We run 15 kV distribution networks with compact transformers and switch cabinets. Our crews need a screened deadbreak elbow connector to join one cable to one bushing, and to part it again when the line is dead.

1. Volume is 20,000 a year. Works cost is to be below EUR 25 each.
2. It plugs onto the 200 A outer cone A bushing (EN 50180, IEEE 386). The cone is 31 mm at the tip, 32.5 mm at the foot and 48 mm long. The collar behind it is 48.5 mm across. The bushing's contact takes a 7.9 mm pin, within 0.05 mm, to 30 mm past the cone's tip.
3. The cable is single-core 70 mm² copper, 20.3 mm over the insulation, and rises square to the bushing. Crews carry DIN 46235 crimping dies.
4. Rating: 15 kV class (8.7 kV to earth), 200 A continuous, 10 kA for 0.17 s. The joint stays below the cable's 90 °C.
5. It withstands 34 kV AC for one minute and a 95 kV impulse.
6. Everything within reach is at earth potential, with at most 5 kΩ along the outside. It may be flooded. A 2.5 mm² earth wire must attach.
7. Crews must be able to check for voltage before unplugging. The detector needs at least 1 pF to the live part. Any cover over that point comes off with 36 to 218 N.
8. It is pulled off with a stick that has a 10 mm round hook. In service the bushing's hold-down bail presses on its back, on the bushing's axis, with a 5 mm ball-ended screw. The pulling point bears 2224 N and 14 N m.
9. Room: at most 170 mm out from the bushing's shoulder and 210 mm below its axis. Neighbouring bushings stand 90 mm apart.

## Design

## What the cabinet and the voltage ask for

Positions below are measured from the point where the bushing's axis crosses the cable's.

Three cases size the connector:

- **Voltage.** 8.7 kV in service and 95 kV at impulse must fall across solid rubber. Air trapped in the field would discharge and eat the rubber.
- **Current.** 200 A passes a 7.9 mm pin of 49 mm², which is 4.1 A/mm². The bushing fixes that size, so the other joints must not add much heat.
- **Pull.** 2224 N and 14 N m act on a rubber body through a steel hook.

Bushings 90 mm apart leave no room for clearance through air, so the earthed outside must be continuous.

## Choices that set the layout

| Question | Chosen | Alternative, and why it loses |
|---|---|---|
| Direction | Right-angled body | Straight body: the cable would have to bend outside it. At ten times its 20.3 mm core that takes 203 mm, and there are 170 |
| Rubber | EPDM | Silicone: dearer and easier to tear, against the cost aim |
| Earthed outside | Moulded conductive skin, about 3 mm | Conductive paint: hooks and cabinet edges scrape it through |
| Skin | Three mouldings, cemented | One moulding: the leg's 46 mm core would have to leave through a 17 mm cable bore |
| Contact | Lug and screwed pin | One L-shaped contact: it cannot pass up the cable bore |
| Pulling eye | Steel inside rubber | Rubber only: 2224 N on two sides of 8.5 × 14 mm is 9.3 MPa, too near the rubber's strength |

## Keeping air out of the field

A conductive insert surrounds the lug and the root of the pin. Its pocket has flats 10.2 mm apart that squeeze the lug's 11 mm palm, so insert and lug share one potential. Air around the metal then sees no voltage.

The insert's leg is 28 mm across inside a 46 mm screen, which leaves 9 mm of insulation. The thinnest place round the insert is 7.2 mm, under the test electrode. Treating that place as a full cylinder with the electrode earthed, the stress at the insert is 8.7 / (14 × ln(21.2/14)) = 1.5 kV/mm in service and about 16 kV/mm at impulse. The insert's ends are rounded inside and out.

The insert overlaps the bushing's tip by 10 mm. From its end, the insulating rubber grips the cone for 38 mm. The socket is 1.5 mm smaller than the cone all along, and 0.5 mm deeper, so the mouth seats before the tip touches bottom. The cuff is also 1.5 mm smaller than the collar and reaches 8 mm over it.

## The length of the leg

The leg's length is a sum: 88 mm from the axis to the insert's end, 79 mm of insulating grip on the cable, 16 mm of conductive grip on the cable's screen and a 5 mm lead-in. That makes 188 mm.

The cable bore is 17 mm, so the 16.5 mm barrel slides up it freely. This leaves 3.3 mm of interference on the cable. Where the screen lifts off the cable it starts at under 5° (0.4 mm in 5 mm), then opens as a curved stress cone.

## Making the contact inside the rubber

The fitter crimps the lug, aims its hole at the bushing and pushes it up until it stops in the pocket. The earthing tabs show him the direction. The pin goes in through the cuff. It spins freely in a 14.5 mm bore around its 14 mm shank, and its M8 thread enters the palm.

A soft 4 mm key bends at about 5 N m, which limits the preload to 5 / (0.2 × 0.008) = 3.1 kN. The shank bears on 63 mm² of palm at 50 MPa. Pin and lug are both copper and grow alike when hot, so no washer stands in the current's way.

## Pulling on rubber without tearing it

The eye plate is a 10 mm thick ring on a 44 mm flange, buried in the 7 mm back wall. Spread over the pierced flange, 2224 N is 1.6 MPa. 14 N m gives 0.84 MPa of shear at the flange's edge, if one face carries it all.

In the ring, the hook bends the end bar: 2224 × 18 / 8 = 5.0 N m. The bail's dimple leaves a section modulus of about 28 mm³, so the stress is near 180 MPa, against a yield of 205 MPa. The rounded corners of the D-shaped hole shorten the real span.

## Reading the voltage from outside

A brass electrode floats in the leg's insulation and picks up voltage by capacitance. The face of its 21 mm foot lies 1.8 mm inside the leg's 46 mm screen, 7.2 mm from the insert. A flat plate of that size would give 0.0248 × 346 / 7.2 = 1.2 pF. The round insert curves away from the foot, so I expect about 1.1 pF. A field calculation must confirm this before the moulds are cut; if it gives less than 1 pF, the foot has to sit deeper.

A conductive cap earths the electrode in service. Its lip is 2 mm smaller than the collar, and its ridge snaps in behind the electrode's face.

## Materials and processes at 20,000 a year

| Piece | Material | Process | What it asks of the shape |
|---|---|---|---|
| Shield | Conductive EPDM | Injected over the eye plate | Parting in the plane of symmetry, straight cores |
| Cuff | Conductive EPDM | Injection | Parting at the seam, no flash on the bore |
| Cable entry | Conductive EPDM | Injection, a core from each end | Tab holes along the mould's pull |
| Insert | Conductive EPDM | Injection on two mandrels | Bores that narrow inward |
| Test cap | Conductive EPDM | Injection | A ridge low enough to strip off its core |
| Insulation | Insulating EPDM | Injected into the finished skin | A port at the top; an evacuated tool |
| Eye plate | Stainless steel 304 | Investment casting, primed | A bare ledge for the mould to hold |
| Electrode | Brass C360 | Turning, primed except for its face | Round, with a waist |
| Lug | Copper ETP | Turning, milling, tinning | Two equal flats |
| Contact pin | Copper CuCr1Zr | Turning, broaching, silvering | Thread relief; chip room under the hexagon |

The soft key is bought. The bail belongs to the bushing.

## Order of assembly

1. Mould the shield over the eye plate, and mould the other conductive pieces.
2. Swing the insert into the shield, leg first through the head's mouth.
3. Cement in the cable entry and the cuff on 12 mm spigots, and stand the electrode in its collar.
4. Inject the insulation through the stub and cure it together with the cement.
5. Snap on the cap, which earths the electrode, then test electrically.
6. On site: crimp the lug, push it up, screw in the pin, earth a tab, plug on and set the bail.

## Check against the brief

| Need | Verdict |
|---|---|
| 1. Below EUR 25 | Not costed; material, bought pieces, moulds and press time at 20,000 a year must be priced before release. EPDM instead of silicone, and silver on the pin alone, serve it |
| 2. Bushing | Met by size: socket 1.5 mm under the cone, pin 7.9 mm and 30 mm past the tip. The 0.05 mm is to be gauged after silvering |
| 3. Cable and dies | Met: 3.3 mm interference; 16.5 mm barrel with 11.5 mm bore, the DIN 46235 sizes for 70 mm² |
| 4. 200 A, below 90 °C | To be tested; about 2 W lost if the joint has 50 µΩ |
| 4. 10 kA for 0.17 s | To be tested; about 50 K rise in the solid pin |
| 5. 34 kV and 95 kV | To be tested |
| 6. Earth potential within reach | To be tested; plugged on and with the cap in place, only the 8 mm port in the stub shows insulating rubber |
| 6. Skin at most 5 kΩ | To be tested; 20 cm of leg skin is 100 × 20 / 4.6 = 430 Ω, before the laps |
| 6. Flooding | To be tested; cone, collar, cable and cap all seal by squeeze |
| 6. Earth wire | Met: two tabs with 4 mm holes, for a wire about 2 mm thick |
| 7. At least 1 pF | To be tested; about 1.1 pF, a thin margin |
| 7. Cap 36 to 218 N | To be tested; estimated at 70 to 140 N |
| 8. Hook and bail | Met: 12.5 × 18 mm hole in the steel for the 10 mm hook, 6 mm dimple on the axis for the 5 mm ball |
| 8. 2224 N and 14 N m | To be tested |
| 9. Room | Met with the cap on: 149 mm out of 170, over the cap's ring; 188 mm down of 210; 64 mm wide at 90 mm spacing |

The weak spots are my own trades. The rubber at the flange's rim sees far more than the mean, perhaps 7 MPa at proof load. That peak is still to be calculated, and the flange made wider if rubber or bond can't bear it. The pocket does not turn the lug, so the fitter must aim it. Without the bail only friction holds the elbow. The pin and the cap can be replaced, but a damaged body is scrap.

design.py (build123d, millimetres) builds the pieces and their assembly, and ends with product, the parts list, where each made piece names the folder of its shop programs. Its other words: bodies: what moves as one, the first standing still; joins: how the copies of a body hold; joints: a tree, each at 0 in the pose drawn; holds_by: the pair that keeps a setting, or hand, or load; stops: copies that meet at the end of a range; order: each copy with the way it comes from, and how far; show: about six seconds of the product at work; stands: false if it is held, hung or bolted down; mounted: what a wall, door or bench holds; comes_out: pulls right out; in_place: wound, tied or threaded where it sits; yearly: how many are made in a year; spec: the ratings, loads, sizes and flows of such a product; turn: leaves its place by turning; tools: tool points with their payload.

FILE: design.py
"""15 kV, 200 A screened deadbreak elbow. The rubber body is built about the crossing of its axes: head toward -x, leg toward -z."""
from functools import cache
from math import radians, tan

from build123d import *


CONDUCTIVE = "conductive EPDM: carbon black, peroxide cure, 65 Shore A, 100 ohm cm at most"
INSULATING = "insulating EPDM: calcined clay, peroxide cure, 60 Shore A, 1e15 ohm cm at least"

# Skin of conductive rubber
AXIS_HEIGHT = 188
WALL, BACK_WALL = 3, 7
HEAD_D, BACK_D, BACK_X, BACK_R = 63, 58.5, 36, 10
SEAM_X, SEAM_W, SEAM_DEPTH = -50, 1.5, 1.5
CUFF_X, CUFF_D, FLARE_X, LAND_X = -84, 54, -63, -55
LEG_D, SHOULDER_Z, BLEND_R = 52, -103, 3
TAPER_Z, NECK_D, ENTRY_D = -164, 29.5, 29
SPIGOT, SPIGOT_LIP = 12, 0.8  # laps of cuff and cable entry, flush in the shield's bores and vulcanised in with conductive cement
GRIP = 0.4  # conductive rubber is drawn this far into what it must touch
PAD_X, PAD_L, PAD_H, PAD_RISE = -22, 38, 21, 1
STUB_TILT, STUB_L, STUB_D, FLANGE_D, FLANGE_T = 24, 41.5, 17, 21, 1.5
TAB_X, TAB_Z, TAB_R, TAB_T, TAB_HOLE, TAB_FOOT_Z = 29.5, -112.5, 5.5, 7, 4, -125
PORT_X, PORT_D, PORT_R = 15.5, 8, 1.5  # upright in the leaning stub, so that its pin draws straight
HEAD_BORE, LEG_BORE = HEAD_D - 2 * WALL, LEG_D - 2 * WALL

# Pulling eye, for the proof loads of IEEE 386: 2224 N and 14 N m
EYE_END, EYE_H, EYE_T, EYE_CLIP, EYE_ROOT_R = 56, 37, 14, 7.5, 2
HOLE_X, HOLE_END, HOLE_H, HOLE_R = 36.5, 51, 20, 9.5
PLATE_T, PLATE_COVER, LEDGE = 10, 1, 1  # the ledge of bare steel takes the hook, and the mould grips it
ANCHOR_X, ANCHOR_T, ANCHOR_D = 31, 3, 44  # flange in the back wall
ANCHOR_HOLE, ANCHOR_CIRCLE, ANCHOR_STEP = 6, 31, 40  # rubber keys through it
DIMPLE_D, DIMPLE_R, DIMPLE_DEPTH = 6, 2.5, 2.2  # seat for the screw of the hold-down bail

# Socket for outer cone A (EN 50180/50181, IEEE 386 200 A deadbreak): 31 to 32.5 over 48, collar 48.5, pin 7.9
CONE_TIP, CONE_FOOT, CONE_L, BUSHING_COLLAR, PIN_D = 31, 32.5, 48, 48.5, 7.9
STRETCH, CUFF_DEPTH, MOUTH_R = 1.5, 8, 2
END_PLAY = 0.5  # the mouth seats on the collar before the cone's tip bottoms
CUFF_BORE = BUSHING_COLLAR - STRETCH
MOUTH_X = CUFF_X + CUFF_DEPTH
FLOOR_X = MOUTH_X + CONE_L + END_PLAY
CABLE_BORE, ENTRY_LEAD, RUN_OUT_Z = 17, 5, -167  # grips 20.3 over the insulation of a 70 mm2 cable

# Insert
SLEEVE_D, SLEEVE_L, INSERT_HEAD_D, INSERT_BACK, INSERT_D, INSERT_Z, LIP_R = 38, 10.5, 33, 19, 28, -88, 1.5

# Test point
TEST_Z, COLLAR_D, COLLAR_X = -67, 28, 38
COLLAR_BORE, COLLAR_R = 24, 2
BOSS_D, BOSS_L = 15.6, 3  # floor and width of the cap's groove
ELECTRODE_X, FOOT_D, FOOT_T, FOOT_R = 21.2, 21, 3, 1.4  # 1.1 pF to the insert; level with the screen it would have under 1 pF
FACE_D, DISC_T, DISC_R, WAIST_D = 18, 2, 0.8, 9
ELECTRODE_L = COLLAR_X + BOSS_L + DISC_T - ELECTRODE_X
CAP_X, CAP_L, CAP_D, CAP_BACK_D, CAP_WALL_L = 30, 19, 41.5, 33, 15
RING_X, RING_D, RING_HOLE, RING_T = 26.5, 33, 19, 8
CAP_SQUEEZE = 1  # of the lip on the collar, 13% of its wall

# Contact pin, and lug for 70 mm2 (DIN 46235 barrel); it is crimped to the cable on site and is drawn uncrimped
LUG_D, LUG_BORE, LUG_DEPTH, LUG_TOP, LUG_END = 16.5, 11.5, 40, 10, -62
PALM_T, PALM_Z, PALM_R, POCKET_Z, RAMP_L = 11, -15, 3, -8, 4
THREAD_D, PITCH, THREAD_L, RELIEF_D, RELIEF_W, SINK_D = 8, 1.25, 10.5, 6.3, 2, 8.6
PIN_REACH, SHANK_D, SHANK_L, SHANK_CONE, SHANK_LEAD, NOSE_R = 30, 14, 18, 3, 0.8, 1.2
SHANK_BORE = SHANK_D + 0.5  # guides the pin to the thread and lets it spin in by hand
KEY_AF, KEY_DEPTH, PILOT_D, PILOT_DEPTH, CENTRE_D = 4.06, 6, 4.2, 8, 4.9  # ISO 4762 socket for a soft 4 mm key that bends at 5 N m
THREAD_CHAMFER, EDGE, LUG_LEAD, DOME_R, DRILL_POINT = 1, 0.3, 0.5, 5, 140
SEAT_X = -PALM_T / 2
PIN_L = SEAT_X - MOUTH_X - CONE_L + PIN_REACH

STUB = Plane.XY.rotated((0, STUB_TILT, 0))
SPRUE_D, SPRUE_AT = 2.6, Vector(PORT_X - 2.4, 0, 38.5)
TEST = Plane.YZ.shift_origin((0, 0, TEST_Z))


def outline(*corners):
    """A flat outline; a third number rounds that corner."""
    with BuildSketch() as sketch:
        Polygon(*[c[:2] for c in corners], align=None)
        for x, y, radius in (c for c in corners if len(c) == 3):
            fillet(sketch.vertices().sort_by_distance((x, y, 0))[0], radius)
    return sketch.sketch


def revolved(axis, *corners):
    """An outline in x and z, turned about the axis."""
    with BuildPart() as part:
        with BuildSketch(Plane.XZ):
            add(outline(*corners))
        revolve(axis=axis)
    return part.part


def head(grow=0):
    return revolved(Axis.X, (SEAM_X, 0), (BACK_X, 0), (BACK_X, BACK_D / 2 + grow, BACK_R), (SEAM_X, HEAD_D / 2 + grow))


def head_room():
    back = BACK_X - BACK_WALL
    return revolved(Axis.X, (SEAM_X, 0), (back, 0), (back, BACK_D / 2 - WALL, BACK_R - WALL),
                    (SEAM_X + SPIGOT, HEAD_BORE / 2), (SEAM_X, HEAD_BORE / 2))


@cache
def room():
    """All that the shield encloses: head, leg, injection port and test point. The edges between them face the live insert and are rounded."""
    with BuildPart() as part:
        add(head_room())
        with BuildSketch():
            Circle(LEG_BORE / 2)
        extrude(amount=SHOULDER_Z)
        fillet(part.edges(Select.NEW), BLEND_R)
        with BuildSketch(), Locations((PORT_X, 0)):
            Circle(PORT_D / 2)
        extrude(amount=STUB_L)
        fillet(part.edges(Select.NEW), PORT_R)
        with BuildSketch(TEST):
            Circle(COLLAR_BORE / 2)
        extrude(amount=COLLAR_X)
        fillet(part.edges(Select.NEW), COLLAR_R)
        split(bisect_by=STUB.offset(STUB_L), keep=Keep.BOTTOM)
    return part.part


def rebates():
    """The seats of the cuff's and the cable entry's spigots."""
    with BuildPart() as part:
        with BuildSketch(Plane.YZ.offset(SEAM_X)):
            Circle(HEAD_BORE / 2 + SPIGOT_LIP)
        with BuildSketch(Plane.XY.offset(SHOULDER_Z)):
            Circle(LEG_BORE / 2 + SPIGOT_LIP)
        extrude(amount=SPIGOT)
    return part.part


def eye_outline(start, inset):
    end, top = EYE_END - inset, EYE_H / 2 - inset
    return outline((start, -top), (end - EYE_CLIP, -top, 1.5), (end, EYE_CLIP - top, 1.5),
                   (end, top - EYE_CLIP, 1.5), (end - EYE_CLIP, top, 1.5), (start, top))


def hook_hole(inset=0):
    """D-shaped, for the hook of an operating stick."""
    start, end, top = HOLE_X + inset, HOLE_END - inset, HOLE_H / 2 - inset
    with BuildPart() as part:
        with BuildSketch(Plane.XZ):
            add(outline((start, -top, 3 - inset), (end, -top, HOLE_R - inset), (end, top, HOLE_R - inset), (start, top, 3 - inset)))
        extrude(amount=EYE_T, both=True)
    return part.part


def dimple():
    bottom = EYE_END - DIMPLE_DEPTH
    return revolved(Axis.X, (bottom, 0), (bottom, DIMPLE_D / 2, DIMPLE_R), (EYE_END + 1, DIMPLE_D / 2), (EYE_END + 1, 0))


ANCHOR = Plane.YZ.offset(ANCHOR_X)
ANCHOR_HOLES = [place for side in (0, 180) for place in PolarLocations(ANCHOR_CIRCLE / 2, 3, side - ANCHOR_STEP, 3 * ANCHOR_STEP)]


def make_eye_plate():
    """A ring on a pierced flange, which spreads pull and twist over the whole back of the head."""
    with BuildPart() as part:
        with BuildSketch(ANCHOR):
            Circle(ANCHOR_D / 2)
        extrude(amount=ANCHOR_T)
        fillet(part.edges().filter_by(GeomType.CIRCLE), 1.4)
        with BuildSketch(Plane.XZ):
            add(eye_outline(ANCHOR_X + 1, PLATE_COVER))
        extrude(amount=PLATE_T / 2, both=True)
        fillet(part.edges(Select.NEW), 1.5)
        with BuildSketch(ANCHOR), Locations(ANCHOR_HOLES):
            Circle(ANCHOR_HOLE / 2)
        extrude(amount=ANCHOR_T, mode=Mode.SUBTRACT)
        add([hook_hole(LEDGE), dimple()], mode=Mode.SUBTRACT)
    return part.part


@cache
def shield_body():
    """The shield's outside, with the eye still solid."""
    with BuildPart() as part:
        add(head())
        with BuildSketch():
            Circle(LEG_D / 2)
        extrude(amount=SHOULDER_Z)
        fillet(part.edges(Select.NEW), BLEND_R)
        # Name pad
        with BuildSketch(Plane.XZ, mode=Mode.PRIVATE) as pad:
            with Locations((PAD_X, 0)):
                RectangleRounded(PAD_L, PAD_H, 3)
        add(extrude(pad.sketch, HEAD_D, mode=Mode.PRIVATE) & head(PAD_RISE))
        # Injection stub with its flange
        under = STUB_L - FLANGE_T
        add(STUB * revolved(Axis.Z, (0, 0), (STUB_D / 2, 0), (STUB_D / 2, under, 1.5), (FLANGE_D / 2, under), (FLANGE_D / 2, STUB_L, 0.5), (0, STUB_L)))
        # Test point collar
        with BuildSketch(TEST):
            Circle(COLLAR_D / 2)
        extrude(amount=COLLAR_X)
        fillet(part.edges(Select.NEW), 1.5)
        # Pulling eye
        with BuildSketch(Plane.XZ):
            add(eye_outline(BACK_X - BACK_WALL, 0))
        extrude(amount=EYE_T / 2, both=True)
        fillet(part.edges(Select.NEW), EYE_ROOT_R)
    return part.part


def make_shield():
    with BuildPart() as part:
        add(shield_body())
        for taken in (room(), rebates(), hook_hole(), dimple(), make_eye_plate()):
            add(taken, mode=Mode.SUBTRACT)
    return part.part


# Inside of the cuff and of the cable entry, from the spigot's lip outward; the stress cone curves down and runs out flat on the cable
CUFF_INSIDE = [(SEAM_X + SPIGOT, HEAD_BORE / 2), (LAND_X, HEAD_BORE / 2 - WALL + 1), (FLARE_X, CUFF_BORE / 2, 8)]
STRESS_CONE = [(LEG_BORE / 2, SHOULDER_Z + SPIGOT), (NECK_D / 2 - WALL, TAPER_Z + 12, 30),
               (CABLE_BORE / 2 + 0.4, TAPER_Z + 2, 20), (CABLE_BORE / 2, RUN_OUT_Z)]


def make_cuff():
    groove_x, groove_r = SEAM_X - SEAM_W, HEAD_D / 2 - SEAM_DEPTH
    return revolved(Axis.X, *CUFF_INSIDE, (CUFF_X, CUFF_BORE / 2, 1), (CUFF_X, CUFF_D / 2, 0.5),
                    (FLARE_X, CUFF_D / 2, 4), (LAND_X, HEAD_D / 2, 3), (groove_x, HEAD_D / 2, 0.5), (groove_x, groove_r),
                    (SEAM_X, groove_r), (SEAM_X, HEAD_BORE / 2 + SPIGOT_LIP), (SEAM_X + SPIGOT, HEAD_BORE / 2 + SPIGOT_LIP))


def make_cable_entry():
    """Stress cone with two earthing tabs, which stop on the leg's shoulder."""
    # Moulded apart from the shield, so that the leg's core draws straight, and then vulcanised to it
    with BuildPart() as part:
        with BuildSketch(Plane.XZ):
            with Locations((TAB_X, TAB_Z), (-TAB_X, TAB_Z)):
                Circle(TAB_R)
            add(outline((-LEG_D / 2, SHOULDER_Z), (-NECK_D / 2 - WALL, TAB_FOOT_Z), (NECK_D / 2 + WALL, TAB_FOOT_Z), (LEG_D / 2, SHOULDER_Z)))
            make_hull()
        extrude(amount=TAB_T / 2, both=True)
        add(revolved(Axis.Z, (0, -AXIS_HEIGHT), (ENTRY_D / 2, -AXIS_HEIGHT, 1.5), (NECK_D / 2, TAPER_Z), (LEG_BORE / 2 + SPIGOT_LIP, SHOULDER_Z),
                     (LEG_BORE / 2 + SPIGOT_LIP, SHOULDER_Z + SPIGOT), (0, SHOULDER_Z + SPIGOT)))
        add(entry_room(), mode=Mode.SUBTRACT)
        with BuildSketch(Plane.XZ):
            with Locations((TAB_X, TAB_Z), (-TAB_X, TAB_Z)):
                Circle(TAB_HOLE / 2)
        extrude(amount=TAB_T, both=True, mode=Mode.SUBTRACT)
    return part.part


def entry_room():
    """The stress cone, and the cable's bore with its lead-in."""
    return revolved(Axis.Z, (0, SHOULDER_Z + SPIGOT), *STRESS_CONE, (CABLE_BORE / 2, ENTRY_LEAD - AXIS_HEIGHT),
                    (CABLE_BORE / 2 + 2, -AXIS_HEIGHT), (0, -AXIS_HEIGHT))


def socket():
    """The room of the bushing's cone and of the pin's shank, each with a rounded mouth."""
    return revolved(Axis.X, (CUFF_X, 0), (0, 0), (0, SHANK_BORE / 2), (FLOOR_X, SHANK_BORE / 2, 1.5), (FLOOR_X, (CONE_TIP - STRETCH) / 2, 1),
                    (MOUTH_X, (CONE_FOOT - STRETCH) / 2, MOUTH_R), (MOUTH_X, CUFF_BORE / 2), (CUFF_X, CUFF_BORE / 2))


def flats(*corners):
    """What two flats with this outline take off a round."""
    with BuildPart() as part:
        with BuildSketch(Plane.XZ):
            add(outline(*corners))
        extrude(amount=LUG_D, both=True)
        mirror(about=Plane.YZ)
    return part.part


def cable_way():
    """The bore for cable and lug. Its end stops the palm in line with the pin, and its flats press on the palm, which makes the insert live."""
    x = PALM_T / 2 - GRIP
    with BuildPart() as part:
        add(revolved(Axis.Z, (0, -AXIS_HEIGHT), (CABLE_BORE / 2, -AXIS_HEIGHT), (CABLE_BORE / 2, LUG_TOP, DOME_R), (0, LUG_TOP)))
        add(flats((x, LUG_D), (x, POCKET_Z, 3), (x + RAMP_L, POCKET_Z - 2 * RAMP_L), (x + RAMP_L, LUG_D)), mode=Mode.SUBTRACT)
    return part.part


@cache
def insert_body():
    """The insert's outside."""
    lip, r = FLOOR_X - SLEEVE_L, INSERT_HEAD_D / 2
    with BuildPart() as part:
        add(revolved(Axis.X, (lip, 0), (INSERT_BACK, 0), (INSERT_BACK, r, 12), (FLOOR_X + 9, r, 6),
                     (FLOOR_X + 3, SLEEVE_D / 2, 6), (lip, SLEEVE_D / 2, 2.5)))
        add(revolved(Axis.Z, (0, 0), (0, INSERT_Z), (INSERT_D / 2, INSERT_Z, 3.5), (INSERT_D / 2, 0)))
        fillet(part.edges(Select.NEW), BLEND_R)
    return part.part


def make_insert():
    """It is live, so every edge that meets the insulation is rounded."""
    with BuildPart() as part:
        add(insert_body())
        add([socket(), cable_way()], mode=Mode.SUBTRACT)
        ends = [part.faces().filter_by(axis).sort_by(axis)[0] for axis in (Axis.X, Axis.Z)]
        fillet([edge for end in ends for edge in end.inner_wires()[0].edges()], LIP_R)
    return part.part


def make_electrode():
    """A spool, from its buried foot up to the face that a detector touches."""
    under = ELECTRODE_L - DISC_T
    return revolved(Axis.Z, (0, 0), (FOOT_D / 2, 0, FOOT_R), (FOOT_D / 2, FOOT_T, FOOT_R), (WAIST_D / 2, FOOT_T), (WAIST_D / 2, under),
                    (FACE_D / 2, under, DISC_R), (FACE_D / 2, ELECTRODE_L, DISC_R), (0, ELECTRODE_L))


ELECTRODE_AT = Location((ELECTRODE_X, 0, TEST_Z), (0, 90, 0))


def filling():
    """All that shield, cuff and cable entry enclose, and the boss under the electrode's face."""
    with BuildPart() as part:
        add(room())
        add(revolved(Axis.X, (MOUTH_X, 0), (SEAM_X + SPIGOT, 0), *CUFF_INSIDE, (MOUTH_X, CUFF_BORE / 2)))
        add(revolved(Axis.Z, (0, SHOULDER_Z + SPIGOT), *STRESS_CONE, (0, RUN_OUT_Z)))
        with BuildSketch(TEST):
            Circle(BOSS_D / 2)
        extrude(amount=COLLAR_X + BOSS_L)
    return part.part


def make_insulation():
    with BuildPart() as part:
        add(filling())
        # Mark of the sprue, cut level with the port's upper edge
        with BuildSketch(Plane(SPRUE_AT)):
            Circle(SPRUE_D / 2)
        extrude(amount=part.part.bounding_box().max.Z - SPRUE_AT.Z)
        for taken in (make_cuff(), make_cable_entry(), socket(), cable_way(), make_insert(), make_electrode().moved(ELECTRODE_AT)):
            add(taken, mode=Mode.SUBTRACT)
    return part.part


def cap_room():
    """The cap's lip grips the earthed collar, its ridge snaps in behind the electrode's face, and its floor presses on that face."""
    lip, step, ridge = COLLAR_D / 2 - CAP_SQUEEZE, COLLAR_X - CAP_X + 0.3, COLLAR_X + BOSS_L - CAP_X
    floor, pocket = ridge + DISC_T - GRIP, (FACE_D - GRIP) / 2
    return revolved(Axis.X, (0, 0), (floor, 0), (floor, pocket, DISC_R), (ridge, pocket), (ridge, BOSS_D / 2),
                    (ridge - 1, BOSS_D / 2), (step, FACE_D / 2 + 0.3), (step, lip), (1.5, lip), (0, COLLAR_D / 2 + 0.5))


def make_test_cap():
    with BuildPart() as part:
        with BuildSketch(Plane.XZ):
            with Locations((RING_X, 0)):
                Circle(RING_D / 2)
                Rectangle(RING_X - 1, RING_D, align=(Align.MAX, Align.CENTER))
                Circle(RING_HOLE / 2, mode=Mode.SUBTRACT)
        extrude(amount=RING_T / 2, both=True)
        fillet(part.edges().filter_by(Plane.XZ).filter_by(lambda edge: edge.center().X > 2), 2)
        add(revolved(Axis.X, (0, 0), (CAP_L, 0), (CAP_L, CAP_BACK_D / 2, 1), (CAP_WALL_L, CAP_D / 2 - 0.5, 4), (0, CAP_D / 2, 0.5)))
        add(cap_room(), mode=Mode.SUBTRACT)
    return part.part


def point(d, angle=DRILL_POINT):
    """Length of a drill's point."""
    return d / 2 / tan(radians(angle / 2))


def make_lug():
    """Alike from both sides. The fitter aims its hole at the bushing, in line with the earthing tabs, before he crimps it."""
    floor = LUG_END + LUG_DEPTH
    with BuildPart() as part:
        # Barrel, and the conductor's bore with a lead-in
        add(revolved(Axis.Z, (LUG_D / 2, LUG_END, EDGE), (LUG_D / 2, LUG_TOP, DOME_R), (0, LUG_TOP), (0, floor + point(LUG_BORE)),
                     (LUG_BORE / 2, floor), (LUG_BORE / 2, LUG_END + LUG_LEAD), (LUG_BORE / 2 + LUG_LEAD, LUG_END)))
        # Contact seats and M8 thread; the countersinks find the pin, which is started blind
        add(flats((PALM_T / 2, LUG_D), (PALM_T / 2, PALM_Z, PALM_R), (LUG_D, PALM_Z), (LUG_D, LUG_D)), mode=Mode.SUBTRACT)
        with Locations([Plane((side * PALM_T / 2, 0, 0), z_dir=(side, 0, 0)) for side in (-1, 1)]):
            CounterSinkHole(THREAD_D / 2, SINK_D / 2, PALM_T, 90)
    return part.part


def make_contact_pin():
    """The shank's face at z = 0 bears on the lug; the 7.9 end enters the bushing's socket."""
    # Pin and lug are both copper and grow alike when hot, so the seat carries the current with no washer between
    with BuildPart() as part:
        add(revolved(Axis.Z, (0, -THREAD_L), (THREAD_D / 2 - THREAD_CHAMFER, -THREAD_L), (THREAD_D / 2, THREAD_CHAMFER - THREAD_L),
                     (THREAD_D / 2, -RELIEF_W), (RELIEF_D / 2, -RELIEF_W), (RELIEF_D / 2, 0), (SHANK_D / 2 - SHANK_LEAD, 0), (SHANK_D / 2, SHANK_LEAD),
                     (SHANK_D / 2, SHANK_L), (PIN_D / 2, SHANK_L + SHANK_CONE), (PIN_D / 2, PIN_L, NOSE_R), (0, PIN_L)))
        # Hexagon for the fitting key, with a lead-in and chip room under it
        with Locations((0, 0, PIN_L)):
            CounterSinkHole(PILOT_D / 2, CENTRE_D / 2, PILOT_DEPTH, 60)
        with Locations((0, 0, PIN_L - PILOT_DEPTH)):
            Cone(0, PILOT_D / 2, point(PILOT_D), align=(Align.CENTER, Align.CENTER, Align.MAX), mode=Mode.SUBTRACT)
        with BuildSketch(Plane.XY.offset(PIN_L)):
            RegularPolygon(KEY_AF / 2, 6, major_radius=False)
        extrude(amount=-KEY_DEPTH, mode=Mode.SUBTRACT)
    return part.part


if __name__ == "__main__":
    up = Location((0, 0, AXIS_HEIGHT))
    assembly = Compound(children=[
        up * make_shield(),  # Shield-1
        up * make_eye_plate(),  # Eye plate-1
        up * make_cuff(),  # Cuff-1
        up * make_cable_entry(),  # Cable entry-1
        up * make_insert(),  # Insert-1
        up * make_insulation(),  # Insulation-1
        up * ELECTRODE_AT * make_electrode(),  # Electrode-1
        up * Location((CAP_X, 0, TEST_Z)) * make_test_cap(),  # Test cap-1
        up * make_lug(),  # Lug-1
        up * Location((SEAT_X, 0, 0), (0, -90, 0)) * make_contact_pin(),  # Contact pin-1
    ])

SKIN = {"material": "rubber EPDM", "compound": CONDUCTIVE, "finish": "#3a5354 rubber"}
product = {
    "name": "15 kV 200 A deadbreak elbow connector",
    "yearly": 20000,
    "pieces": {
        "Shield": {"folder": "shield", **SKIN},
        "Cuff": {"folder": "cuff", **SKIN},
        "Cable entry": {"folder": "cable_entry", **SKIN},
        "Insert": {"folder": "insert", **SKIN},
        "Test cap": {"folder": "test_cap", **SKIN},
        "Insulation": {"folder": "insulation", "material": "rubber EPDM", "compound": INSULATING, "finish": "#4a6263 rubber"},
        "Eye plate": {"folder": "eye_plate", "material": "stainless steel 304", "finish": "dark grey paint"},  # the colour of its bonding primer
        "Electrode": {"folder": "electrode", "material": "brass C360", "finish": "brass"},
        "Lug": {"folder": "lug", "material": "copper ETP", "finish": "tin",
                "threads": [{"male": False, "d": THREAD_D, "pitch": PITCH, "from": [SEAT_X, 0, 0], "to": [PALM_T / 2, 0, 0]}]},
        "Contact pin": {"folder": "contact_pin", "material": "copper CuCr1Zr", "finish": "silver",  # hard enough for its key
                        "threads": [{"male": True, "d": THREAD_D, "pitch": PITCH, "from": [0, 0, -RELIEF_W], "to": [0, 0, -THREAD_L]}]},
    },
    "bodies": {"elbow": ["Shield-1"], "cap": ["Test cap-1"], "pin": ["Contact pin-1"]},
    "joins": [["Shield-1", "Eye plate-1", "overmould"],
              *[[copy, "Shield-1", "glue"] for copy in ("Cuff-1", "Cable entry-1")],  # conductive cement: the skin is one earthed screen
              *[["Insulation-1", copy, "overmould"] for copy in ("Shield-1", "Cuff-1", "Cable entry-1", "Insert-1", "Electrode-1")]],
    "joints": [
        # The cap can also turn, and is peeled off and put on at a tilt, which lets the air by
        {"name": "cap", "type": "slide", "on": "elbow", "moves": "cap", "at": [CAP_X, 0, AXIS_HEIGHT + TEST_Z], "axis": [1, 0, 0],
         "range": [0, 30], "comes_out": True, "holds_by": ["Test cap-1", "Electrode-1"]},
        {"name": "pin", "type": "screw", "on": "elbow", "moves": "pin", "at": [SEAT_X, 0, AXIS_HEIGHT], "axis": [-1, 0, 0],
         "pitch": PITCH, "range": [0, 360 * THREAD_L / PITCH], "comes_out": True},
    ],
    "stops": [{"joint": "cap", "at": 0, "between": ["Test cap-1", "Electrode-1"]},
              {"joint": "pin", "at": 0, "between": ["Contact pin-1", "Lug-1"]}],
    "order": [
        {"put": ["Eye plate-1"]},
        {"put": ["Shield-1"], "in_place": "poured"},
        # Leg first through the head's mouth, which gives 3 mm, then swung down into the leg and set on the mandrels
        {"put": ["Insert-1"], "turn": {"at": [-35, 0, AXIS_HEIGHT - 50], "axis": [0, -1, 0], "angle": 50}, "from": [-0.74, 0, 0.67], "travel": 110},
        # Both spigots go in wet with cement, which cures with the insulation
        {"put": ["Cable entry-1"], "from": [0, 0, -1], "travel": 30},
        {"put": ["Cuff-1"], "from": [-1, 0, 0], "travel": 20},
        {"put": ["Electrode-1"], "from": [1, 0, 0], "travel": 25},
        {"put": ["Insulation-1"], "in_place": "poured"},
        {"put": ["Test cap-1"], "from": [1, 0, 0], "travel": 50},
        {"put": ["Lug-1"], "from": [0, 0, -1], "travel": AXIS_HEIGHT + 15},
        {"put": ["Contact pin-1"], "from": [-1, 0, 0], "travel": 95},
    ],
    "show": [{"move": {"cap": 30}, "seconds": 1.5}, {"move": {"pin": 1800}, "seconds": 1.5},
             {"move": {"pin": 0}, "seconds": 1.5}, {"move": {"cap": 0}, "seconds": 1.5}],
    "stands": False, "mounted": ["Insulation-1"],  # the socket grips the bushing; the bail that hangs on the bushing's tabs locks it by the eye's dimple
    "spec": {"mates": [[copy, "elbow A", [MOUTH_X, 0, AXIS_HEIGHT], [-1, 0, 0]] for copy in ("Insulation-1", "Insert-1")],  # one socket in two rubbers
             "swap": {"pull": [1, 0, 0], "grip": "Eye plate-1", "release": "the bushing's hold-down bail", "live": False, "tools": True},  # by a hook stick
             "loads": [{"on": "Eye plate-1", "newtons": 2224, "way": [1, 0, 0], "at": [HOLE_END - LEDGE, 0, AXIS_HEIGHT]}],
             "volts": 15000, "amps": 200, "hz": 50, "ka": 10, "bil_kv": 95, "watts_lost": 2},
}
